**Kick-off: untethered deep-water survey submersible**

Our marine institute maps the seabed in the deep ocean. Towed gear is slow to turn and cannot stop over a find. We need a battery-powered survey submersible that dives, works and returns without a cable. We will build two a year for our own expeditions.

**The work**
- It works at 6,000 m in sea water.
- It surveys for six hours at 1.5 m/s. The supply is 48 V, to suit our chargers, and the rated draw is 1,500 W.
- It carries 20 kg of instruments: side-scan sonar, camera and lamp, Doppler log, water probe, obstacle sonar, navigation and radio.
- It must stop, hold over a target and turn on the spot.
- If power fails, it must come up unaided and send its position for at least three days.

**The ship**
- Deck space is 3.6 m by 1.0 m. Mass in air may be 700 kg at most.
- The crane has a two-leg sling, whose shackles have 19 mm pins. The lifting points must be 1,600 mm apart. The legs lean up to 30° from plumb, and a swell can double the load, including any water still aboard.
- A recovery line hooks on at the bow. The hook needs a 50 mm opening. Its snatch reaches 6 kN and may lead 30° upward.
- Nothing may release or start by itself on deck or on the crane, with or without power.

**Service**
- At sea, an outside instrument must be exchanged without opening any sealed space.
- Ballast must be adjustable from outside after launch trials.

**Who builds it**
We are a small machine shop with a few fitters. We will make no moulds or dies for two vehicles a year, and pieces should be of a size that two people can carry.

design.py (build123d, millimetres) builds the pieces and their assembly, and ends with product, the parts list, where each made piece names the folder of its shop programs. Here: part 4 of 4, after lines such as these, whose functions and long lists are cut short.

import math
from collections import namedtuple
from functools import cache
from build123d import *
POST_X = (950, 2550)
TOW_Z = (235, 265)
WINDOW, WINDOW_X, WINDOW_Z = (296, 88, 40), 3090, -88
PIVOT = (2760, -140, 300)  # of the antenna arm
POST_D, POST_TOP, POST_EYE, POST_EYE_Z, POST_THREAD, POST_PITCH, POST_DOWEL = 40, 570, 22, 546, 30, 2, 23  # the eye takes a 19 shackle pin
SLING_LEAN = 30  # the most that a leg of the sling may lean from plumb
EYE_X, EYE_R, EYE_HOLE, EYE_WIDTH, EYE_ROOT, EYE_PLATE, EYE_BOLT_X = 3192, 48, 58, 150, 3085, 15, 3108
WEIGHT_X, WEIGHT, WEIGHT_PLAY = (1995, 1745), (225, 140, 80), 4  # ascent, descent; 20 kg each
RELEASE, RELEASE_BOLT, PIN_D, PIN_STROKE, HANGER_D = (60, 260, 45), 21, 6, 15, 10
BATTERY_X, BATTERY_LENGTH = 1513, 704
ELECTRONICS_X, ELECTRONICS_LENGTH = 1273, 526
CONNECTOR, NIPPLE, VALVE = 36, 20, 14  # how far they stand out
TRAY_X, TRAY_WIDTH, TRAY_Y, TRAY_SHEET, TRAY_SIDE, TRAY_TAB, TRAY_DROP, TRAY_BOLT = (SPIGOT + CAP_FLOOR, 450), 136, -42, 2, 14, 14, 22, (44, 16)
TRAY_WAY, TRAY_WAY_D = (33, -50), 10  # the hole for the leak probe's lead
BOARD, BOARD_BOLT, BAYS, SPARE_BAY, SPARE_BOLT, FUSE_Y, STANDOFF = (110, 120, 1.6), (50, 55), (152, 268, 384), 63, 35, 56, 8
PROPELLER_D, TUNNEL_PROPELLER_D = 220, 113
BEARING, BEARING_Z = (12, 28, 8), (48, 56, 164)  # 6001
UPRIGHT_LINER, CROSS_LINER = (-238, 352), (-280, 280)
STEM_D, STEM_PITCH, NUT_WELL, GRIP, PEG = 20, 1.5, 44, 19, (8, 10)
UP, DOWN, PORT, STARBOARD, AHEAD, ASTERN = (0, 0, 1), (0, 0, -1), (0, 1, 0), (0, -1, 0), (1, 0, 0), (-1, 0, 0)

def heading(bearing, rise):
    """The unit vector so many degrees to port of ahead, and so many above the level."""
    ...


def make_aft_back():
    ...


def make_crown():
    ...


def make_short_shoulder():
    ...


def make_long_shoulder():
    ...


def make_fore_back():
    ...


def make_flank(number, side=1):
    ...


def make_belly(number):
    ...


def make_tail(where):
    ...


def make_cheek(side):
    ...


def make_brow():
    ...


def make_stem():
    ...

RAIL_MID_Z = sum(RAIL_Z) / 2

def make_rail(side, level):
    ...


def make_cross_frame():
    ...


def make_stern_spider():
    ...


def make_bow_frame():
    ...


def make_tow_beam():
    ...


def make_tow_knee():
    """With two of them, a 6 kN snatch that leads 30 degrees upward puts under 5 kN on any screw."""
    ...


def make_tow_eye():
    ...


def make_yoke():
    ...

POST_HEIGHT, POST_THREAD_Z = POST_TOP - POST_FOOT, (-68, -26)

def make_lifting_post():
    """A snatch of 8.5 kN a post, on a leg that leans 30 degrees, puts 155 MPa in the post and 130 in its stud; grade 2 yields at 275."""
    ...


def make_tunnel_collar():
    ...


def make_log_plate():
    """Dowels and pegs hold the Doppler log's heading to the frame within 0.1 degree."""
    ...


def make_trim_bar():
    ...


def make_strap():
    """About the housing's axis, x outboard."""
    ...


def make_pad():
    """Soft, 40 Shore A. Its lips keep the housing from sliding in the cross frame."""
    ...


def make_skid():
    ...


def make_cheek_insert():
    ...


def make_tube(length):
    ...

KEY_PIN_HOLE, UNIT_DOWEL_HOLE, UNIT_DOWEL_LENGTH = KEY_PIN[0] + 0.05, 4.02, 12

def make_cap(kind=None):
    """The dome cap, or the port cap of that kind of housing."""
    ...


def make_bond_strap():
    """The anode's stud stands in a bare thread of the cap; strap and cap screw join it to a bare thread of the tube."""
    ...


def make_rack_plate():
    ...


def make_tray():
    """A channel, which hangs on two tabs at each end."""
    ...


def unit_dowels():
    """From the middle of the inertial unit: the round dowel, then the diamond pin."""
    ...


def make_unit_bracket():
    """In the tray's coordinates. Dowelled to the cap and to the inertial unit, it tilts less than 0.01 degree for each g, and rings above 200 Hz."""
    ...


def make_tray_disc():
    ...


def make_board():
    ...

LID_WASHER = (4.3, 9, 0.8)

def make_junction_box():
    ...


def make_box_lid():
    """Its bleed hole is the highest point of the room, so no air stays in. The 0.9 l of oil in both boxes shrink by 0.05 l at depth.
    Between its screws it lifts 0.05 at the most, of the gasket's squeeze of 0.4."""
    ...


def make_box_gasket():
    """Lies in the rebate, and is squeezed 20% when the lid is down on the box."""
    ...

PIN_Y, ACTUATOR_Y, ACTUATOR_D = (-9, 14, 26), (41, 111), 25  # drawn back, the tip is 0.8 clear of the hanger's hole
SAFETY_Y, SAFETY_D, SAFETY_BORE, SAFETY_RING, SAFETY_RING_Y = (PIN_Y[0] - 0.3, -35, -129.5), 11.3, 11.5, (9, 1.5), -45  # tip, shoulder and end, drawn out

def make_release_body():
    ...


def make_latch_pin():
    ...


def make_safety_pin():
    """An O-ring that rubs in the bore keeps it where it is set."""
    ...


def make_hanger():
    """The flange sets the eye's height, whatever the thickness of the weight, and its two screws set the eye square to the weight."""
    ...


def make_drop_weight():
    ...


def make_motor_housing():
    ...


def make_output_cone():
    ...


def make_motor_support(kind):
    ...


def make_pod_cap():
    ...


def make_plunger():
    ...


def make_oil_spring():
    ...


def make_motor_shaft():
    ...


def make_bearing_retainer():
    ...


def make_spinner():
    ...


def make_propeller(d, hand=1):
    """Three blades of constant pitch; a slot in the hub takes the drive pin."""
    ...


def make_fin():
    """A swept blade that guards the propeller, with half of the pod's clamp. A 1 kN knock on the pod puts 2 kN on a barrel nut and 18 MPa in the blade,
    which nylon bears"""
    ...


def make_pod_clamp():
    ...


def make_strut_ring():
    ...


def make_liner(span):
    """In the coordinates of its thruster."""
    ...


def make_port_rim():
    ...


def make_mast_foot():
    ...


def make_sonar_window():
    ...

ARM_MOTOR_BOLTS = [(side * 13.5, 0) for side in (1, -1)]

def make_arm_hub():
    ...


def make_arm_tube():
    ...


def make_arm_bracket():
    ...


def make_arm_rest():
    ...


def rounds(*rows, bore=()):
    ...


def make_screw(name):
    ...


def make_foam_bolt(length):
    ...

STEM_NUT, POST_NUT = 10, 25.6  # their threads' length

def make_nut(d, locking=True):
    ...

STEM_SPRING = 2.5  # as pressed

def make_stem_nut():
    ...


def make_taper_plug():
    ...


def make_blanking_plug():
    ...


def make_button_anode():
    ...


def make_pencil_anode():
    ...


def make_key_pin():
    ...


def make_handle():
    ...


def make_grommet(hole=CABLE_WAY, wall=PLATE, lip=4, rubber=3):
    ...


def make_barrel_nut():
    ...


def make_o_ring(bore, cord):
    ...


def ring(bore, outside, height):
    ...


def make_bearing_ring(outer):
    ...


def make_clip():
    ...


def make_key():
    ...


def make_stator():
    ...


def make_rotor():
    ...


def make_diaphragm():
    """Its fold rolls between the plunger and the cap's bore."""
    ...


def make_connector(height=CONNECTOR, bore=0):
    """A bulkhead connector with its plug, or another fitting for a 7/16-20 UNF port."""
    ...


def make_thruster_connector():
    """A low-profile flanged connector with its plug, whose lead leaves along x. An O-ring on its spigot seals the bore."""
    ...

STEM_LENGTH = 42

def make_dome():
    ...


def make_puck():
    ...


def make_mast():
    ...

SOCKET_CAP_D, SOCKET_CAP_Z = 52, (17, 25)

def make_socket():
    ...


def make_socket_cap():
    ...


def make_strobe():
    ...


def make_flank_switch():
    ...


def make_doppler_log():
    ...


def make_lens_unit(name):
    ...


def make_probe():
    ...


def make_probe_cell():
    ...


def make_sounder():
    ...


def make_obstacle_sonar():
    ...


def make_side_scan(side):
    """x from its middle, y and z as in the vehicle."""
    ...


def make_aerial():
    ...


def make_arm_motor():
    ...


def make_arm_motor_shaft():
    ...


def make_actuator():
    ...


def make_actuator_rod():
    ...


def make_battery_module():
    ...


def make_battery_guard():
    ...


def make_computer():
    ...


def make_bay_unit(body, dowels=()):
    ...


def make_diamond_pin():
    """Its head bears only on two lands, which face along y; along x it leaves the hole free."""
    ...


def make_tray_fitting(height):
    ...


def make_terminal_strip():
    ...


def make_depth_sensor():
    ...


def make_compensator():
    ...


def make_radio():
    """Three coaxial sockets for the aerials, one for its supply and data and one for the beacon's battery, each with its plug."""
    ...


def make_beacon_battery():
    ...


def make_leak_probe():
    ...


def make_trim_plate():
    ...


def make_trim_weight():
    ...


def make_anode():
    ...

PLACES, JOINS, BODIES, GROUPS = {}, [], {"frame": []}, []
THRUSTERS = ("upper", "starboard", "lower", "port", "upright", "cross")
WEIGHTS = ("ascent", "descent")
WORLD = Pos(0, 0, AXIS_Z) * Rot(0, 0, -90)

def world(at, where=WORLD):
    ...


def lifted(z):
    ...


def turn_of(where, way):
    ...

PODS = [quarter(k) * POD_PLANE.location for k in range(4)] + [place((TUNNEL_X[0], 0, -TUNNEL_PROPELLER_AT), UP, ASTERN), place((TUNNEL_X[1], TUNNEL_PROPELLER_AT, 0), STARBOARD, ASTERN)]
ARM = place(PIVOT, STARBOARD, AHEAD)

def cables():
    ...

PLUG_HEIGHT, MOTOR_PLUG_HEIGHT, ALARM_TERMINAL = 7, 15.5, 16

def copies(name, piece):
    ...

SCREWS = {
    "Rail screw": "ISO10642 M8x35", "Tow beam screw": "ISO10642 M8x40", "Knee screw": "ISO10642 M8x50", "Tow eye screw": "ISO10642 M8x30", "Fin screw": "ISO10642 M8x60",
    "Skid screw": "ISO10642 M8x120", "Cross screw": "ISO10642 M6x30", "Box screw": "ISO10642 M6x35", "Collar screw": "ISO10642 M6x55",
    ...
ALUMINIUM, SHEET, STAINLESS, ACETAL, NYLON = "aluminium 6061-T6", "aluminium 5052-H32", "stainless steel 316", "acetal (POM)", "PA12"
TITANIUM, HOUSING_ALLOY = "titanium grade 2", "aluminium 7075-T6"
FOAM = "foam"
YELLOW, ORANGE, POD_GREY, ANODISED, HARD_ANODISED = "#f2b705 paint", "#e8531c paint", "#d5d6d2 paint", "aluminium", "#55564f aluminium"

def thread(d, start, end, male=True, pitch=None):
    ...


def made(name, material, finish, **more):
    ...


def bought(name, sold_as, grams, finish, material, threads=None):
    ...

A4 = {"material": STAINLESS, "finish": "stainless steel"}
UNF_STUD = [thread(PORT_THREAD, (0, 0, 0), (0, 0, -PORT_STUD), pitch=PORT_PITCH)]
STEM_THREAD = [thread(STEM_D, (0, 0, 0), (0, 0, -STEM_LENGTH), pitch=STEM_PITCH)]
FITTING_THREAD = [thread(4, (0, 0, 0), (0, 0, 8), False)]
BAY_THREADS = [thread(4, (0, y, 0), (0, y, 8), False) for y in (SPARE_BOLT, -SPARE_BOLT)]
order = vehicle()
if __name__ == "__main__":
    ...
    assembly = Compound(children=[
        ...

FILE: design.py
        *copies("Tail bottom", make_tail("bottom")),  # Tail bottom
        *copies("Tail flank", make_tail("flank")),  # Tail flank
        *copies("Port aft flank", make_flank(1, 1)),  # Port aft flank
        *copies("Starboard aft flank", make_flank(1, -1)),  # Starboard aft flank
        *copies("Port sonar flank", make_flank(2, 1)),  # Port sonar flank
        *copies("Starboard sonar flank", make_flank(2, -1)),  # Starboard sonar flank
        *copies("Switch flank", make_flank(3)),  # Switch flank
        *copies("Middle flank", make_flank(4)),  # Middle flank
        *copies("Fore flank", make_flank(5)),  # Fore flank
        *copies("Aft back", make_aft_back()),  # Aft back
        *copies("Crown", make_crown()),  # Crown
        *copies("Short shoulder", make_short_shoulder()),  # Short shoulder
        *copies("Long shoulder", make_long_shoulder()),  # Long shoulder
        *copies("Fore back", make_fore_back()),  # Fore back
        *copies("Aft belly", make_belly(1)),  # Aft belly
        *copies("Middle belly", make_belly(2)),  # Middle belly
        *copies("Fore belly", make_belly(3)),  # Fore belly
        *copies("Stem", make_stem()),  # Stem
        *copies("Brow", make_brow()),  # Brow
        *copies("Port cheek", make_cheek(1)),  # Port cheek
        *copies("Starboard cheek", make_cheek(-1)),  # Starboard cheek
        *copies("Upper port rail", make_rail(1, 1)),  # Upper port rail
        *copies("Upper starboard rail", make_rail(-1, 1)),  # Upper starboard rail
        *copies("Lower port rail", make_rail(1, -1)),  # Lower port rail
        *copies("Lower starboard rail", make_rail(-1, -1)),  # Lower starboard rail
        *copies("Cross frame", make_cross_frame()),  # Cross frame
        *copies("Stern spider", make_stern_spider()),  # Stern spider
        *copies("Bow frame", make_bow_frame()),  # Bow frame
        *copies("Tow beam", make_tow_beam()),  # Tow beam
        *copies("Tow knee", make_tow_knee()),  # Tow knee
        *copies("Tow eye", make_tow_eye()),  # Tow eye
        *copies("Yoke", make_yoke()),  # Yoke
        *copies("Lifting post", make_lifting_post()),  # Lifting post
        *copies("Tunnel collar", make_tunnel_collar()),  # Tunnel collar
        *copies("Log plate", make_log_plate()),  # Log plate
        *copies("Trim bar", make_trim_bar()),  # Trim bar
        *copies("Strap", make_strap()),  # Strap
        *copies("Saddle pad", make_pad()),  # Saddle pad
        *copies("Skid", make_skid()),  # Skid
        *copies("Battery tube", make_tube(BATTERY_LENGTH)),  # Battery tube
        *copies("Electronics tube", make_tube(ELECTRONICS_LENGTH)),  # Electronics tube
        *copies("Dome cap", make_cap()),  # Dome cap
        *copies("Battery cap", make_cap("battery")),  # Battery cap
        *copies("Electronics cap", make_cap("electronics")),  # Electronics cap
        *copies("Bond strap", make_bond_strap()),  # Bond strap
        *copies("Rack plate", make_rack_plate()),  # Rack plate
        *copies("Tray", make_tray()),  # Tray
        *copies("Tray disc", make_tray_disc()),  # Tray disc
        *copies("Unit bracket", make_unit_bracket()),  # Unit bracket
        *copies("Driver board", make_board()),  # Driver board
        *copies("Power board", make_board()),  # Power board
        *copies("Controller board", make_board()),  # Controller board
        *copies("Junction box", make_junction_box()),  # Junction box
        *copies("Box gasket", make_box_gasket()),  # Box gasket
        *copies("Box lid", make_box_lid()),  # Box lid
        *copies("Release body", make_release_body()),  # Release body
        *copies("Latch pin", make_latch_pin()),  # Latch pin
        *copies("Safety pin", make_safety_pin()),  # Safety pin
        *copies("Hanger", make_hanger()),  # Hanger
        *copies("Drop weight", make_drop_weight()),  # Drop weight
        *copies("Motor housing", make_motor_housing()),  # Motor housing
        *copies("Output cone", make_output_cone()),  # Output cone
        *copies("Motor support", make_motor_support("Stern")),  # Motor support
        *copies("Tunnel support", make_motor_support("Tunnel")),  # Tunnel support
        *copies("Pod cap", make_pod_cap()),  # Pod cap
        *copies("Plunger", make_plunger()),  # Plunger
        *copies("Oil spring", make_oil_spring()),  # Oil spring
        *copies("Motor shaft", make_motor_shaft()),  # Motor shaft
        *copies("Bearing retainer", make_bearing_retainer()),  # Bearing retainer
        *copies("Spinner", make_spinner()),  # Spinner
        *copies("Right-hand propeller", make_propeller(PROPELLER_D)),  # Right-hand propeller
        *copies("Left-hand propeller", make_propeller(PROPELLER_D, -1)),  # Left-hand propeller
        *copies("Tunnel propeller", make_propeller(TUNNEL_PROPELLER_D)),  # Tunnel propeller
        *copies("Fin", make_fin()),  # Fin
        *copies("Pod clamp", make_pod_clamp()),  # Pod clamp
        *copies("Strut ring", make_strut_ring()),  # Strut ring
        *copies("Upright liner", make_liner(UPRIGHT_LINER)),  # Upright liner
        *copies("Cross liner", make_liner(CROSS_LINER)),  # Cross liner
        *copies("Sounder rim", make_port_rim()),  # Sounder rim
        *copies("Mast foot", make_mast_foot()),  # Mast foot
        *copies("Sonar window", make_sonar_window()),  # Sonar window
        *copies("Cheek insert", make_cheek_insert()),  # Cheek insert
        *copies("Arm hub", make_arm_hub()),  # Arm hub
        *copies("Arm tube", make_arm_tube()),  # Arm tube
        *copies("Arm bracket", make_arm_bracket()),  # Arm bracket
        *copies("Arm rest", make_arm_rest()),  # Arm rest
        *copies("Stern stator", make_stator()),  # Stern stator
        *copies("Stern rotor", make_rotor()),  # Stern rotor
        *copies("Tunnel stator", make_stator()),  # Tunnel stator
        *copies("Tunnel rotor", make_rotor()),  # Tunnel rotor
        *copies("Wave spring", ring(22, 27.8, 1)),  # Wave spring
        *copies("Oil plug", make_taper_plug()),  # Oil plug
        *copies("Bleed plug", make_blanking_plug()),  # Bleed plug
        *copies("Grommet", make_grommet()),  # Grommet
        *copies("Tray grommet", make_grommet(TRAY_WAY_D, TRAY_SHEET, 1.5, 1)),  # Tray grommet
        *copies("Relief valve", make_connector(VALVE)),  # Relief valve
        *copies("Fill valve", make_connector(VALVE)),  # Fill valve
        *copies("Hose nipple", make_connector(NIPPLE, 6)),  # Hose nipple
        *copies("Leak probe", make_leak_probe()),  # Leak probe
        *copies("Fuse holder", make_tray_fitting(24)),  # Fuse holder
        *copies("Alarm terminal", make_tray_fitting(ALARM_TERMINAL)),  # Alarm terminal
        *copies("Rotor key", make_key()),  # Rotor key
        *copies("Shaft seal", ring(12, 24.2, 7)),  # Shaft seal
        *copies("Diaphragm", make_diaphragm()),  # Diaphragm
        *copies("Thruster connector", make_thruster_connector()),  # Thruster connector
        *copies("Bulkhead connector", make_connector()),  # Bulkhead connector
        *copies("Depth sensor", make_depth_sensor()),  # Depth sensor
        *copies("Barrel nut", make_barrel_nut()),  # Barrel nut
        *copies("Battery module", make_battery_module()),  # Battery module
        *copies("Battery guard", make_battery_guard()),  # Battery guard
        *copies("Computer", make_computer()),  # Computer
        *copies("Inertial unit", make_bay_unit((50, 60, 60), unit_dowels())),  # Inertial unit
        *copies("Contactor", make_bay_unit((50, 56, 46))),  # Contactor
        *copies("Terminal strip", make_terminal_strip()),  # Terminal strip
        *copies("Compensator", make_compensator()),  # Compensator
        *copies("Trim weight", make_trim_weight()),  # Trim weight
        *copies("Trim plate", make_trim_plate()),  # Trim plate
        *copies("Safety handle", make_handle()),  # Safety handle
        *copies("Radio unit", make_radio()),  # Radio unit
        *copies("Beacon battery", make_beacon_battery()),  # Beacon battery
        *copies("Anode", make_anode()),  # Anode
        *copies("Button anode", make_button_anode()),  # Button anode
        *copies("Pencil anode", make_pencil_anode()),  # Pencil anode
        *copies("Latch actuator", make_actuator()),  # Latch actuator
        *copies("Actuator rod", make_actuator_rod()),  # Actuator rod
        *copies("Arm actuator", make_arm_motor()),  # Arm actuator
        *copies("Arm actuator shaft", make_arm_motor_shaft()),  # Arm actuator shaft
        *copies("Aerial", make_aerial()),  # Aerial
        *copies("Acoustic dome", make_dome()),  # Acoustic dome
        *copies("Water probe", make_probe()),  # Water probe
        *copies("Probe cell", make_probe_cell()),  # Probe cell
        *copies("Satellite aerial", make_puck()),  # Satellite aerial
        *copies("Radio mast", make_mast()),  # Radio mast
        *copies("Charging socket", make_socket()),  # Charging socket
        *copies("Socket cap", make_socket_cap()),  # Socket cap
        *copies("Strobe", make_strobe()),  # Strobe
        *copies("Obstacle sonar", make_obstacle_sonar()),  # Obstacle sonar
        *copies("Sounder", make_sounder()),  # Sounder
        *copies("Main switch", make_flank_switch()),  # Main switch
        *copies("Safety plug", make_flank_switch()),  # Safety plug
        *copies("Doppler log", make_doppler_log()),  # Doppler log
        *copies("Camera", make_lens_unit("camera")),  # Camera
        *copies("Lamp", make_lens_unit("lamp")),  # Lamp
        *copies("Port side-scan array", make_side_scan(1)),  # Port side-scan array
        *copies("Starboard side-scan array", make_side_scan(-1)),  # Starboard side-scan array
        *copies("Post nut", make_nut(POST_THREAD)),  # Post nut
        *copies("Stem nut", make_stem_nut()),  # Stem nut
        *copies("Rod nut", make_nut(6, locking=False)),  # Rod nut
        *copies("Clamp nut", make_nut(5)),  # Clamp nut
        *copies("Trim nut", make_nut(8)),  # Trim nut
        *copies("Bearing inner ring", make_bearing_ring(False)),  # Bearing inner ring
        *copies("Bearing outer ring", make_bearing_ring(True)),  # Bearing outer ring
        *copies("Shaft clip", make_clip()),  # Shaft clip
        *copies("Post dowel", rounds((4, 0, 16))),  # Post dowel
        *copies("Log dowel", rounds((6, 0, 20))),  # Log dowel
        *copies("Unit dowel", rounds((4, 0, UNIT_DOWEL_LENGTH))),  # Unit dowel
        *copies("Diamond pin", make_diamond_pin()),  # Diamond pin
        *copies("Key pin", make_key_pin()),  # Key pin
        *copies("Lid washer", ring(*LID_WASHER)),  # Lid washer
        *copies("Drive pin", rounds((4, 0, 26))),  # Drive pin
        *copies("Pod O-ring", make_o_ring(60, 2)),  # Pod O-ring
        *copies("Cap O-ring", make_o_ring(160, 3.53)),  # Cap O-ring
        *copies("Safety ring", make_o_ring(*SAFETY_RING)),  # Safety ring
        *copies("Standoff", ring(3, 4.2, STANDOFF)),  # Standoff
        *copies("Rail screw", make_screw(SCREWS["Rail screw"])),  # Rail screw
        *copies("Tow beam screw", make_screw(SCREWS["Tow beam screw"])),  # Tow beam screw
        *copies("Knee screw", make_screw(SCREWS["Knee screw"])),  # Knee screw
        *copies("Plate screw", make_screw(SCREWS["Plate screw"])),  # Plate screw
        *copies("Hanger screw", make_screw(SCREWS["Hanger screw"])),  # Hanger screw
        *copies("Connector screw", make_screw(SCREWS["Connector screw"])),  # Connector screw
        *copies("Bracket screw", make_screw(SCREWS["Bracket screw"])),  # Bracket screw
        *copies("Shelf screw", make_screw(SCREWS["Shelf screw"])),  # Shelf screw
        *copies("Tow eye screw", make_screw(SCREWS["Tow eye screw"])),  # Tow eye screw
        *copies("Fin screw", make_screw(SCREWS["Fin screw"])),  # Fin screw
        *copies("Skid screw", make_screw(SCREWS["Skid screw"])),  # Skid screw
        *copies("Cross screw", make_screw(SCREWS["Cross screw"])),  # Cross screw
        *copies("Box screw", make_screw(SCREWS["Box screw"])),  # Box screw
        *copies("Collar screw", make_screw(SCREWS["Collar screw"])),  # Collar screw
        *copies("Housing screw", make_screw(SCREWS["Housing screw"])),  # Housing screw
        *copies("Yoke screw", make_screw(SCREWS["Yoke screw"])),  # Yoke screw
        *copies("Strap screw", make_screw(SCREWS["Strap screw"])),  # Strap screw
        *copies("Trim screw", make_screw(SCREWS["Trim screw"])),  # Trim screw
        *copies("Anode screw", make_screw(SCREWS["Anode screw"])),  # Anode screw
        *copies("Cap screw", make_screw(SCREWS["Cap screw"])),  # Cap screw
        *copies("Clamp screw", make_screw(SCREWS["Clamp screw"])),  # Clamp screw
        *copies("Spinner screw", make_screw(SCREWS["Spinner screw"])),  # Spinner screw
        *copies("Pod cap screw", make_screw(SCREWS["Pod cap screw"])),  # Pod cap screw
        *copies("Strut screw", make_screw(SCREWS["Strut screw"])),  # Strut screw
        *copies("Lid screw", make_screw(SCREWS["Lid screw"])),  # Lid screw
        *copies("Tray screw", make_screw(SCREWS["Tray screw"])),  # Tray screw
        *copies("Unit screw", make_screw(SCREWS["Unit screw"])),  # Unit screw
        *copies("Retainer screw", make_screw(SCREWS["Retainer screw"])),  # Retainer screw
        *copies("Actuator face screw", make_screw(SCREWS["Actuator face screw"])),  # Actuator face screw
        *copies("Guard screw", make_screw(SCREWS["Guard screw"])),  # Guard screw
        *copies("Board screw", make_screw(SCREWS["Board screw"])),  # Board screw
        *copies("Actuator screw", make_screw(SCREWS["Actuator screw"])),  # Actuator screw
        *copies("Hub screw", make_screw(SCREWS["Hub screw"])),  # Hub screw
        *copies("Strip screw", make_screw(SCREWS["Strip screw"])),  # Strip screw
        *copies("Tie rod", make_screw(SCREWS["Tie rod"])),  # Tie rod

        *copies("Trim stud", make_screw(SCREWS["Trim stud"])),  # Trim stud
        *copies("Foam bolt 40", make_foam_bolt(40)),  # Foam bolt 40
        *copies("Foam bolt 50", make_foam_bolt(50)),  # Foam bolt 50
        *copies("Foam bolt 60", make_foam_bolt(60)),  # Foam bolt 60
        *copies("Foam bolt 80", make_foam_bolt(80)),  # Foam bolt 80
        *copies("Foam bolt 90", make_foam_bolt(90)),  # Foam bolt 90
        *copies("Foam bolt 100", make_foam_bolt(100)),  # Foam bolt 100
        *copies("Foam bolt 120", make_foam_bolt(120)),  # Foam bolt 120
        *copies("Foam bolt 130", make_foam_bolt(130)),  # Foam bolt 130
        *copies("Foam bolt 140", make_foam_bolt(140)),  # Foam bolt 140
        *copies("Foam bolt 150", make_foam_bolt(150)),  # Foam bolt 150
    ])

    pieces = {
        **made("Tail cone", FOAM, YELLOW),
        **made("Tail core", FOAM, "#e6dfc4 plastic"),
        **made("Filler", FOAM, "#e6dfc4 plastic"),
        **made("Tail top", FOAM, YELLOW),
        **made("Tail bottom", FOAM, YELLOW),
        **made("Tail flank", FOAM, YELLOW),
        **made("Port aft flank", FOAM, YELLOW),
        **made("Starboard aft flank", FOAM, YELLOW),
        **made("Port sonar flank", FOAM, YELLOW),
        **made("Starboard sonar flank", FOAM, YELLOW),
        **made("Switch flank", FOAM, YELLOW),
        **made("Middle flank", FOAM, YELLOW),
        **made("Fore flank", FOAM, YELLOW),
        **made("Aft back", FOAM, YELLOW),
        **made("Crown", FOAM, YELLOW),
        **made("Short shoulder", FOAM, YELLOW),
        **made("Long shoulder", FOAM, YELLOW),
        **made("Fore back", FOAM, YELLOW),
        **made("Aft belly", FOAM, YELLOW),
        **made("Middle belly", FOAM, YELLOW),
        **made("Fore belly", FOAM, YELLOW),
        **made("Stem", FOAM, YELLOW),
        **made("Brow", FOAM, YELLOW),
        **made("Port cheek", FOAM, YELLOW),
        **made("Starboard cheek", FOAM, YELLOW),
        **made("Upper port rail", ALUMINIUM, ANODISED),
        **made("Upper starboard rail", ALUMINIUM, ANODISED),
        **made("Lower port rail", ALUMINIUM, ANODISED),
        **made("Lower starboard rail", ALUMINIUM, ANODISED),
        **made("Cross frame", ALUMINIUM, ANODISED),
        **made("Stern spider", ALUMINIUM, ORANGE),
        **made("Bow frame", ALUMINIUM, ANODISED),
        **made("Tow beam", ALUMINIUM, ORANGE),
        **made("Tow knee", ALUMINIUM, ANODISED),
        **made("Tow eye", TITANIUM, "white paint"),
        **made("Yoke", TITANIUM, "titanium"),
        **made("Lifting post", TITANIUM, "#4a3524 paint", threads=[thread(POST_THREAD, *((0, 0, z) for z in POST_THREAD_Z), pitch=POST_PITCH)]),
        **made("Tunnel collar", ALUMINIUM, ANODISED),
        **made("Log plate", ALUMINIUM, ANODISED),
        **made("Trim bar", STAINLESS, "stainless steel"),
        **made("Strap", STAINLESS, "stainless steel"),
        **made("Saddle pad", "rubber EPDM", "black rubber"),
        **made("Skid", "HDPE", "black plastic"),
        **made("Battery tube", HOUSING_ALLOY, HARD_ANODISED),
        **made("Electronics tube", HOUSING_ALLOY, HARD_ANODISED),
        **made("Dome cap", HOUSING_ALLOY, HARD_ANODISED),
        **made("Battery cap", HOUSING_ALLOY, HARD_ANODISED),
        **made("Electronics cap", HOUSING_ALLOY, HARD_ANODISED),
        **made("Bond strap", STAINLESS, "stainless steel"),
        **made("Rack plate", "phenolic laminate", "brown plastic"),
        **made("Tray", SHEET, "aluminium"),
        **made("Tray disc", ACETAL, "white plastic"),
        **made("Unit bracket", ALUMINIUM, "aluminium"),
        **made("Driver board", "FR4", "green plastic"),
        **made("Power board", "FR4", "green plastic"),
        **made("Controller board", "FR4", "green plastic"),
        **made("Junction box", ACETAL, "black plastic"),
        **made("Box gasket", "rubber NBR", "black rubber"),
        **made("Box lid", ACETAL, "white plastic"),
        **made("Release body", ACETAL, "black plastic"),
        **made("Latch pin", STAINLESS, "stainless steel"),
        **made("Safety pin", STAINLESS, "stainless steel"),
        **made("Hanger", STAINLESS, "stainless steel"),
        **made("Drop weight", "mild steel S235", "dark grey paint"),
        **made("Motor housing", ALUMINIUM, POD_GREY),
        **made("Output cone", ALUMINIUM, POD_GREY),
        **made("Motor support", ALUMINIUM, POD_GREY),
        **made("Tunnel support", ALUMINIUM, POD_GREY),
        **made("Pod cap", ACETAL, "white plastic"),
        **made("Plunger", ACETAL, "white plastic"),
        **made("Oil spring", "stainless steel 304", "stainless steel"),
        **made("Motor shaft", STAINLESS, "stainless steel"),
        **made("Bearing retainer", STAINLESS, "stainless steel"),
        **made("Spinner", ACETAL, "black plastic"),
        **made("Right-hand propeller", NYLON, "#77808c plastic"),
        **made("Left-hand propeller", NYLON, "#77808c plastic"),
        **made("Tunnel propeller", NYLON, "black plastic"),
        **made("Fin", NYLON, "white plastic"),
        **made("Pod clamp", NYLON, "white plastic"),
        **made("Strut ring", NYLON, "black plastic"),
        **made("Upright liner", "PVC", "#b97a10 plastic"),
        **made("Cross liner", "PVC", "#6b4516 plastic"),
        **made("Sounder rim", ALUMINIUM, "#3a2a22 paint"),
        **made("Mast foot", ACETAL, "white plastic"),
        **made("Sonar window", NYLON, "#3b2618 plastic"),
        **made("Cheek insert", STAINLESS, "stainless steel"),
        **made("Arm hub", ALUMINIUM, "black paint"),
        **made("Arm tube", STAINLESS, "stainless steel"),
        **made("Arm bracket", SHEET, "black paint"),
        **made("Arm rest", NYLON, "white plastic"),
        **bought("Stern stator", "frameless brushless motor 48 V 300 W, 0.38 N m/A, with Hall sensors", 1150, "copper", "steel"),
        **bought("Stern rotor", "frameless brushless motor 48 V 300 W, 0.38 N m/A, with Hall sensors", 440, "steel", "steel"),
        **bought("Tunnel stator", "frameless brushless motor 48 V 300 W, 0.19 N m/A, with Hall sensors", 1150, "copper", "steel"),
        **bought("Tunnel rotor", "frameless brushless motor 48 V 300 W, 0.19 N m/A, with Hall sensors", 440, "steel", "steel"),
        **bought("Wave spring", "wave spring 22x28 for a 6001 bearing, 2.5 free, 40 N at 1", 1, "steel", "spring steel"),
        **bought("Oil plug", "taper plug DIN 906 M8x1, A4", 2, "stainless steel", "stainless steel 316", [thread(8, (0, 0, 0), (0, 0, -8), pitch=1)]),
        **bought("Bleed plug", "blanking plug 7/16-20 UNF with O-ring", 2, "black plastic", "PA6", UNF_STUD),
        **bought("Fill valve", "self-sealing oil fill valve, 7/16-20 UNF", 25, "stainless steel", STAINLESS, UNF_STUD),
        **bought("Hose nipple", "push-in fitting for 6 hose, 7/16-20 UNF", 25, "stainless steel", STAINLESS, UNF_STUD),
        **bought("Leak probe", "leak probe, two electrodes", 2, "white plastic", "ABS"),
        **bought("Grommet", "rubber grommet for a 50 hole in 20 plate", 18, "black rubber", "rubber EPDM"),
        **bought("Tray grommet", "rubber grommet for a 10 hole in 2 sheet", 1, "black rubber", "rubber EPDM"),
        **bought("Relief valve", "relief and vacuum-test valve 1 bar, 7/16-20 UNF, seals against 700 bar", 25, "titanium", "titanium", UNF_STUD),
        **bought("Fuse holder", "blade fuse holder with fuse 58 V 10 A", 20, "black plastic", "PA6", FITTING_THREAD),
        **bought("Alarm terminal", "terminal block 2 poles, 4 clamps each", 15, "grey plastic", "PA6", FITTING_THREAD),
        **bought("Rotor key", "parallel key DIN 6885 A 5x5x25", 5, "steel", "steel"),
        **bought("Shaft seal", "spring-loaded lip seal 12x24x7", 5, "black rubber", "rubber FKM"),
        **bought("Diaphragm", "rolling diaphragm, 40 bore, 33 piston, 13 stroke", 4, "black rubber", "rubber NBR"),
        **bought("Thruster connector", "low-profile right-angle flanged connector 8 poles 10 A, 700 bar, spigot 10 with O-ring, with plug", 60, "black rubber", "titanium"),
        **bought("Bulkhead connector", "bulkhead connector 8 poles 10 A, 700 bar, 7/16-20 UNF, with plug", 70, "black rubber", "titanium", UNF_STUD),
        **bought("Depth sensor", "digital pressure sensor 700 bar, resolves 1 cm of depth, 24 V, RS-485, in its own case with M8 stud and lead", 90, "stainless steel", "titanium",
                 [thread(8, (0, 0, 0), (0, 0, -16))]),
        **bought("Barrel nut", "barrel nut M8, 14x18, A4", 16, "stainless steel", "stainless steel 316", [thread(8, (7, 0, 0), (-7, 0, 0), False)]),
        **bought("Battery module", "lithium-ion module 48 V 13 Ah, with fuse, protection and thermistor", 4900, "blue plastic", "PVC"),
        **bought("Battery guard", "battery monitor and cut-out 48 V 30 A, with wake and leak inputs and open-collector alarm output", 90, "black plastic", "ABS"),
        **bought("Computer", "navigation and logging computer 5 V 10 W, with side-scan card 12 V 12 W", 280, "aluminium", "aluminium"),
        **bought("Inertial unit", "inertial unit with compass 12 V 5 W", 350, "aluminium", "aluminium", BAY_THREADS),
        **bought("Contactor", "main contactor 48 V 100 A with precharge, coil 24 V", 400, "black plastic", "PA6", BAY_THREADS),
        **bought("Terminal strip", "terminal strip 32 poles 20 A", 140, "grey plastic", "PA6"),
        **bought("Compensator", "spring-loaded oil compensator 0.25 l", 650, "black plastic", "acetal (POM)", [thread(8, (0, 0, 0), (0, 0, -16))]),
        **bought("Trim weight", "lead trim plate", 3240, "dark grey paint", "lead"),
        **bought("Trim plate", "lead trim plate 140x140x12", 2640, "dark grey paint", "lead"),
        **bought("Safety handle", "lever handle 8x63 with M5 stud, A4", 26, "red paint", STAINLESS, [thread(5, (0, 0, 0), (0, 0, -10))]),
        **bought("Radio unit", "satellite receiver, radio modem and beacon transmitter 24 V 6 W, with an input for a backup battery, in a case for 700 bar with coaxial sockets", 1200, "titanium", "titanium",
                 [thread(8, (0, 0, 0), (0, 0, -16))]),
        **bought("Beacon battery", "lithium backup battery 14.4 V 50 Wh, with fuse, protection and thermistor, in a case for 700 bar", 750, "titanium", "titanium",
                 [thread(8, (0, 0, 0), (0, 0, -16))]),
        **bought("Pencil anode", "zinc pencil anode 12x25 with M6 stud", 22, "zinc", "zinc", [thread(6, (0, 0, 0), (0, 0, -12))]),
        **bought("Button anode", "zinc button anode 20x12 with M5 stud", 24, "zinc", "zinc", [thread(5, (0, 0, 0), (0, 0, -7.5))]),
        **bought("Anode", "zinc disc anode 50", 190, "zinc", "zinc"),
        **bought("Latch actuator", "oil-filled linear actuator 24 V 200 N, 15 stroke, spring return, with end switch", 190, "stainless steel", "stainless steel 316"),
        **bought("Actuator rod", "oil-filled linear actuator 24 V 200 N, 15 stroke, spring return, with end switch", 20, "stainless steel", "stainless steel 316", [thread(4, (0, 0, PIN_Y[2]), (0, 0, PIN_Y[2] - 6))]),
        **bought("Arm actuator", "oil-filled servo actuator 24 V 10 W, RS-485, with worm gear and slip clutch", 420, "black paint", "aluminium", [thread(3, (*p, 0), (*p, -8), False) for p in ARM_MOTOR_BOLTS]),
        **bought("Arm actuator shaft", "oil-filled servo actuator 24 V 10 W, RS-485, with worm gear and slip clutch", 30, "stainless steel", "stainless steel 316"),
        **bought("Aerial", "potted radio modem aerial", 60, "white plastic", "polyurethane"),
        **bought("Acoustic dome", "acoustic modem and positioning transponder 12 V, with its own battery and charger", 1200, "#d9d6cc plastic", "polyurethane", STEM_THREAD),
        **bought("Water probe", "conductivity and temperature probe 12 V", 1500, "#b9bcc0 paint", "titanium", STEM_THREAD),
        **bought("Probe cell", "conductivity and temperature probe 12 V", 200, "black plastic", "polyurethane"),
        **bought("Satellite aerial", "potted satellite aerial, fed through its coax", 550, "white plastic", "polyurethane", STEM_THREAD),
        **bought("Radio mast", "potted radio beacon mast", 380, "white plastic", "polyurethane", [thread(STEM_D, (0, 0, 0), (0, 0, -STEM_LENGTH - 10), pitch=STEM_PITCH)]),
        **bought("Charging socket", "charging and data socket 700 bar, with sealing cap", 420, "#a08a66 paint", "titanium",
                 STEM_THREAD + [thread(SOCKET_CAP_D, *((0, 0, z) for z in SOCKET_CAP_Z), False, 1.5)]),
        **bought("Socket cap", "charging and data socket 700 bar, with sealing cap", 85, "#b8a484 paint", "titanium",
                 [thread(SOCKET_CAP_D, (0, 0, SOCKET_CAP_Z[0] + 1), (0, 0, SOCKET_CAP_Z[1]), pitch=1.5)]),
        **bought("Strobe", "recovery strobe with its own cell and pressure switch", 480, "#d8d4cc paint", "titanium", STEM_THREAD),
        **bought("Obstacle sonar", "obstacle sonar 24 V 8 W", 1100, "black plastic", "polyurethane", STEM_THREAD),
        **bought("Sounder", "echo sounder 24 V 2 W", 150, "#b8b4b0 plastic", "polyurethane"),
        **bought("Main switch", "magnetic main switch", 120, "#8a4a2a plastic", "polyurethane", STEM_THREAD),
        **bought("Safety plug", "safety plug 24 V 2 A, can be worked under water", 120, "#8a4a2a plastic", "polyurethane", STEM_THREAD),
        **bought("Doppler log", "Doppler velocity log 24 V 6 W", 2600, "dark grey paint", "titanium", STEM_THREAD),
        **bought("Camera", "still camera 12 V 5 W", 900, "dark grey paint", "titanium", STEM_THREAD),
        **bought("Lamp", "flash lamp 24 V 20 W", 800, "dark grey paint", "titanium", STEM_THREAD),
        **bought("Port side-scan array", "side-scan sonar array, port", 2600, "#3a3020 plastic", "polyurethane"),
        **bought("Starboard side-scan array", "side-scan sonar array, starboard", 2600, "#3a3020 plastic", "polyurethane"),
        **bought("Stem nut", "thin lock nut M20x1.5, A4, with captive disc spring 40, pressed 0.8", 60, "stainless steel", STAINLESS,
                 [thread(STEM_D, (0, 0, STEM_SPRING), (0, 0, STEM_SPRING + STEM_NUT), False, STEM_PITCH)]),
        **bought("Post nut", "lock nut M30x2, A4", 230, "stainless steel", STAINLESS, [thread(POST_THREAD, (0, 0, 0), (0, 0, POST_NUT), False, POST_PITCH)]),
        **bought("Key pin", "pull dowel ISO 8735 8x70, A4", 26, "stainless steel", STAINLESS),
        "Trim nut": {"bought": "ISO7040 M8", **A4},
        "Rod nut": {"bought": "ISO4032 M6", **A4},
        "Clamp nut": {"bought": "ISO7040 M5", **A4},
        "Bearing inner ring": {"bought": "BEARING 6001"},
        "Bearing outer ring": {"bought": "BEARING 6001"},
        "Shaft clip": {"bought": "DIN6799 9"},
        "Post dowel": {"bought": "ISO2338 4x16", **A4},
        "Log dowel": {"bought": "ISO2338 6x20", **A4},
        "Unit dowel": {"bought": "ISO2338 4x12", **A4},
        **bought("Diamond pin", "diamond locating pin with flange 6, shank 4 p6, head 3.95, 12 long, A4", 1, "stainless steel", STAINLESS),
        "Lid washer": {"bought": "ISO7089 M4", **A4},
        "Drive pin": {"bought": "ISO2338 4x26", **A4},
        "Pod O-ring": {"bought": "ORING 60x2", "material": "rubber NBR"},
        "Cap O-ring": {"bought": "ORING 160x3.53", "material": "rubber NBR"},
        "Safety ring": {"bought": "ORING 9x1.5", "material": "rubber NBR"},
        "Standoff": {"bought": "STANDOFF M3x8", **A4},
        **{name: {"bought": size, **A4} for name, size in SCREWS.items()},
    }
    for length in (int(name.split()[-1]) for name in PLACES if name.startswith("Foam bolt")):
        pieces |= bought(f"Foam bolt {length}", f"button-head screw M8x{length}, A4, with captive rubber-faced washer 19", round(8 + 0.35 * length), "stainless steel", STAINLESS,
                         [thread(8, (0, 0, -length), (0, 0, 30 - length))])

    product = {
        "name": "Deep-water survey vehicle",
        "yearly": 2,
        "pieces": pieces,
        "bodies": BODIES,  # each pod's plunger floats 5 mm as its oil is compressed, but counts to the frame
        "joins": JOINS,
        "joints": [
            *({"name": f"{name} thruster", "type": "hinge", "on": "frame", "moves": f"{name} rotor", "at": list((pod * lifted(BEARING_Z[1])).position), "axis": turn_of(pod, UP)}
              for name, pod in zip(THRUSTERS, PODS)),
            {"name": "antenna", "type": "hinge", "on": "frame", "moves": "antenna arm", "at": world(PIVOT), "axis": turn_of(ARM, UP), "range": [0, 90]},
            *({"name": f"{name} latch", "type": "slide", "on": "frame", "moves": f"{name} latch", "at": world((x, 0, -RAIL_MID_Z)), "axis": turn_of(WORLD, PORT), "range": [0, PIN_STROKE]}
              for name, x in zip(WEIGHTS, WEIGHT_X)),
            *({"name": f"{name} weight", "type": "slide", "on": "frame", "moves": f"{name} weight", "at": world((x, 0, -RAIL_MID_Z)), "axis": DOWN, "range": [0, 130],
               "comes_out": True, "after": {f"{name} latch": PIN_STROKE}, "holds_by": [f"Latch pin-{k}", f"Hanger-{k}"]}
              for k, (name, x) in enumerate(zip(WEIGHTS, WEIGHT_X), 1)),
            *({"name": f"{name} safety pin", "type": "slide", "on": "frame", "moves": f"{name} safety pin", "at": world((x, SAFETY_RING_Y, -RAIL_MID_Z)), "axis": turn_of(WORLD, PORT),
               "range": [0, PIN_STROKE], "after": {f"{name} latch": PIN_STROKE}, "holds_by": [f"Safety ring-{k}", f"Release body-{k}"]}
              for k, (name, x) in enumerate(zip(WEIGHTS, WEIGHT_X), 1)),
        ],
        "stops": [
            {"joint": "antenna", "at": 90, "between": ["Arm tube-1", "Arm rest-1"]},
            *({"joint": f"{name} latch", "at": at, "between": [f"Latch pin-{k}", f"{stop}-{k}"]}
              for k, name in enumerate(WEIGHTS, 1) for at, stop in ((0, "Release body"), (PIN_STROKE, "Latch actuator"))),
            *({"joint": f"{name} safety pin", "at": at, "between": [f"Safety handle-{k}", f"Release body-{k}"]} for k, name in enumerate(WEIGHTS, 1) for at in (0, PIN_STROKE)),
        ],
        "drives": [
            *({"joint": f"{name} thruster", "by": [f"Stern stator-{k}", f"Stern rotor-{k}"], "rated": 2, "peak": 3, "speed": 5400} for k, name in enumerate(THRUSTERS[:4], 1)),
            *({"joint": f"{name} thruster", "by": [f"Tunnel stator-{k}", f"Tunnel rotor-{k}"], "rated": 1, "peak": 1.5, "speed": 12000} for k, name in enumerate(THRUSTERS[4:], 1)),
            {"joint": "antenna", "by": ["Arm actuator-1", "Arm actuator shaft-1"], "rated": 4, "peak": 8, "speed": 45, "brake": True},  # the brake is its self-locking worm
            *({"joint": f"{name} latch", "by": [f"Latch actuator-{k}", f"Actuator rod-{k}"], "rated": 200, "peak": 250, "speed": 10} for k, name in enumerate(WEIGHTS, 1)),
        ],
        "tools": [{"on": "Bow frame-1", "at": world((WINDOW_X, 0, WINDOW_Z)), "payload_kg": 20}],  # the payload is instruments all along the hull
        "balances": True,
        # Rails: 48 V 60 A from the two packs (5 kWh; 30 A each, on three poles a side), through their guards and the contactor, which precharges,
        #   to the three driver boards, each behind its own 20 A fuse. Without the controller's limit, all thrusters at their peak and the control side draw 45 A, and 54 A at the most.
        #   Ahead of the contactor a 10 A fuse feeds the power board (3 A), by the trunks and the upper box alone. That gives
        #   24 V 1.9 A to the controller board (latches, antenna, lamp, coil, depth sensor), 24 V 1.1 A to the instruments (bow trunk for sonar, sounders and radio; log),
        #   12 V 2.1 A (inertial unit, probe and dome, camera, side-scan card) and 5 V 2 A (computer). Every branch that leaves a housing from these boards has a resettable fuse.
        #   On the power board each voltage has its own series of plug. The CAN bus has a TVS diode at its plug on the controller board and on each driver board.
        # With all that supply lost, the vehicle is still found: dome and strobe have their own cells, and the radio unit goes over to the beacon battery,
        #   which sends its position for four days at 0.5 W, through the fixed mast and satellite aerial. Only the radio modem needs the arm.
        # Charging: 7 A from the capped socket, through the lower box to a fuse and an ideal diode on the power board (0.3 W), so the socket is dead in the sea.
        # Thrusters: two to each driver board, 8 A peak each, with an over-current trip; each has its own 8-pole cable and port, for three phases and its Hall sensors.
        # Latches, antenna, coil and lamp are switched in their plus leads by the controller board, so all keep the common 0 V. It also reads the latches' end switches and the packs' voltage.
        #   Depth sensor, dome, probe, sounders and the antenna's angle are on its RS-485 line; sonar, radio and socket go to the computer.
        # Leaks: each housing has a probe. The packs' guards and the drive housing's probe share one alarm core, which goes from the alarm terminal through the upper box
        #   to the controller; the control housing's probe has an input of its own there. Neither depends on the contactor.
        # Two trunks join the control housing to each box, and one the drive housing to the upper box. Log, camera, depth sensor and side-scan arrays have ports of their own.
        # Each of the three aerials has its own coax to the radio unit. The strobe has no lead.
        # Stop: the 24 V for the contactor's coil, the latches and the antenna passes through the safety plug, and the magnetic switch wakes the packs' guards. A latch opens when its supply is lost.
        #   On deck and on the crane the plug is out, so the latches stay open and the safety pins carry the weights. Afloat, the latches are shut by radio, and no dive starts without both end switches.
        # Every lead ends in a keyed plug on a box, a housing or the radio unit, so a block comes off with its instruments and no box is opened.
        # The two clear hoses bring oil from the compensator to the boxes. Cables are tied to the frame, which isn't drawn
        "cables": cables(),
        "order": order,
        "show": [
            *({"move": {f"{name} {pin}": to for name in WEIGHTS for pin in ("latch", "safety pin")}, "seconds": 0.3} for to in (PIN_STROKE, 0)),
            {"move": {"antenna": 90}, "seconds": 1},
            {"move": {"upright thruster": 720, "cross thruster": 720}, "seconds": 1, "steady": True},
            {"move": {"upper thruster": 1080, "lower thruster": 1080, "port thruster": -1080, "starboard thruster": -1080}, "seconds": 2, "steady": True},
            {"move": {"descent latch": PIN_STROKE, "ascent latch": PIN_STROKE}, "seconds": 0.4},
            {"move": {"descent weight": 130, "ascent weight": 130}, "seconds": 0.6},
            {"move": {"antenna": 0}, "seconds": 1},
        ],
        # 1500 W is 144 W for the control side and 1356 W for the thrusters, to which the controller holds them together. A survey at 1.5 m/s takes 600 W, so the six hours use 3.6 of the 5 kWh.
        "spec": {"size": [3190, 864, None], "grams": 595000, "volts": 48, "watts": 1500, "run_hours": 6,
                 "loads": [{"on": f"Lifting post-{k}", "newtons": 17000, "way": UP} for k in (1, 2)]  # proof load: twice the vehicle with its flood water
                 + [{"on": f"Lifting post-{k}", "newtons": 9800, "way": turn_of(WORLD, heading(bearing, 90 - SLING_LEAN)), "at": world((x, 0, POST_EYE_Z))}
                    for k, (x, bearing) in enumerate(zip(POST_X, (0, 180)), 1)]  # a snatch of 2 on a two-leg sling
                 + [{"on": "Tow eye-1", "newtons": 6000, "way": turn_of(WORLD, heading(0, 30)), "at": world((EYE_X + EYE_HOLE / 2, 0, TOW_Z[1] - EYE_PLATE / 2))}]},  # a snatch on the tow line
    }
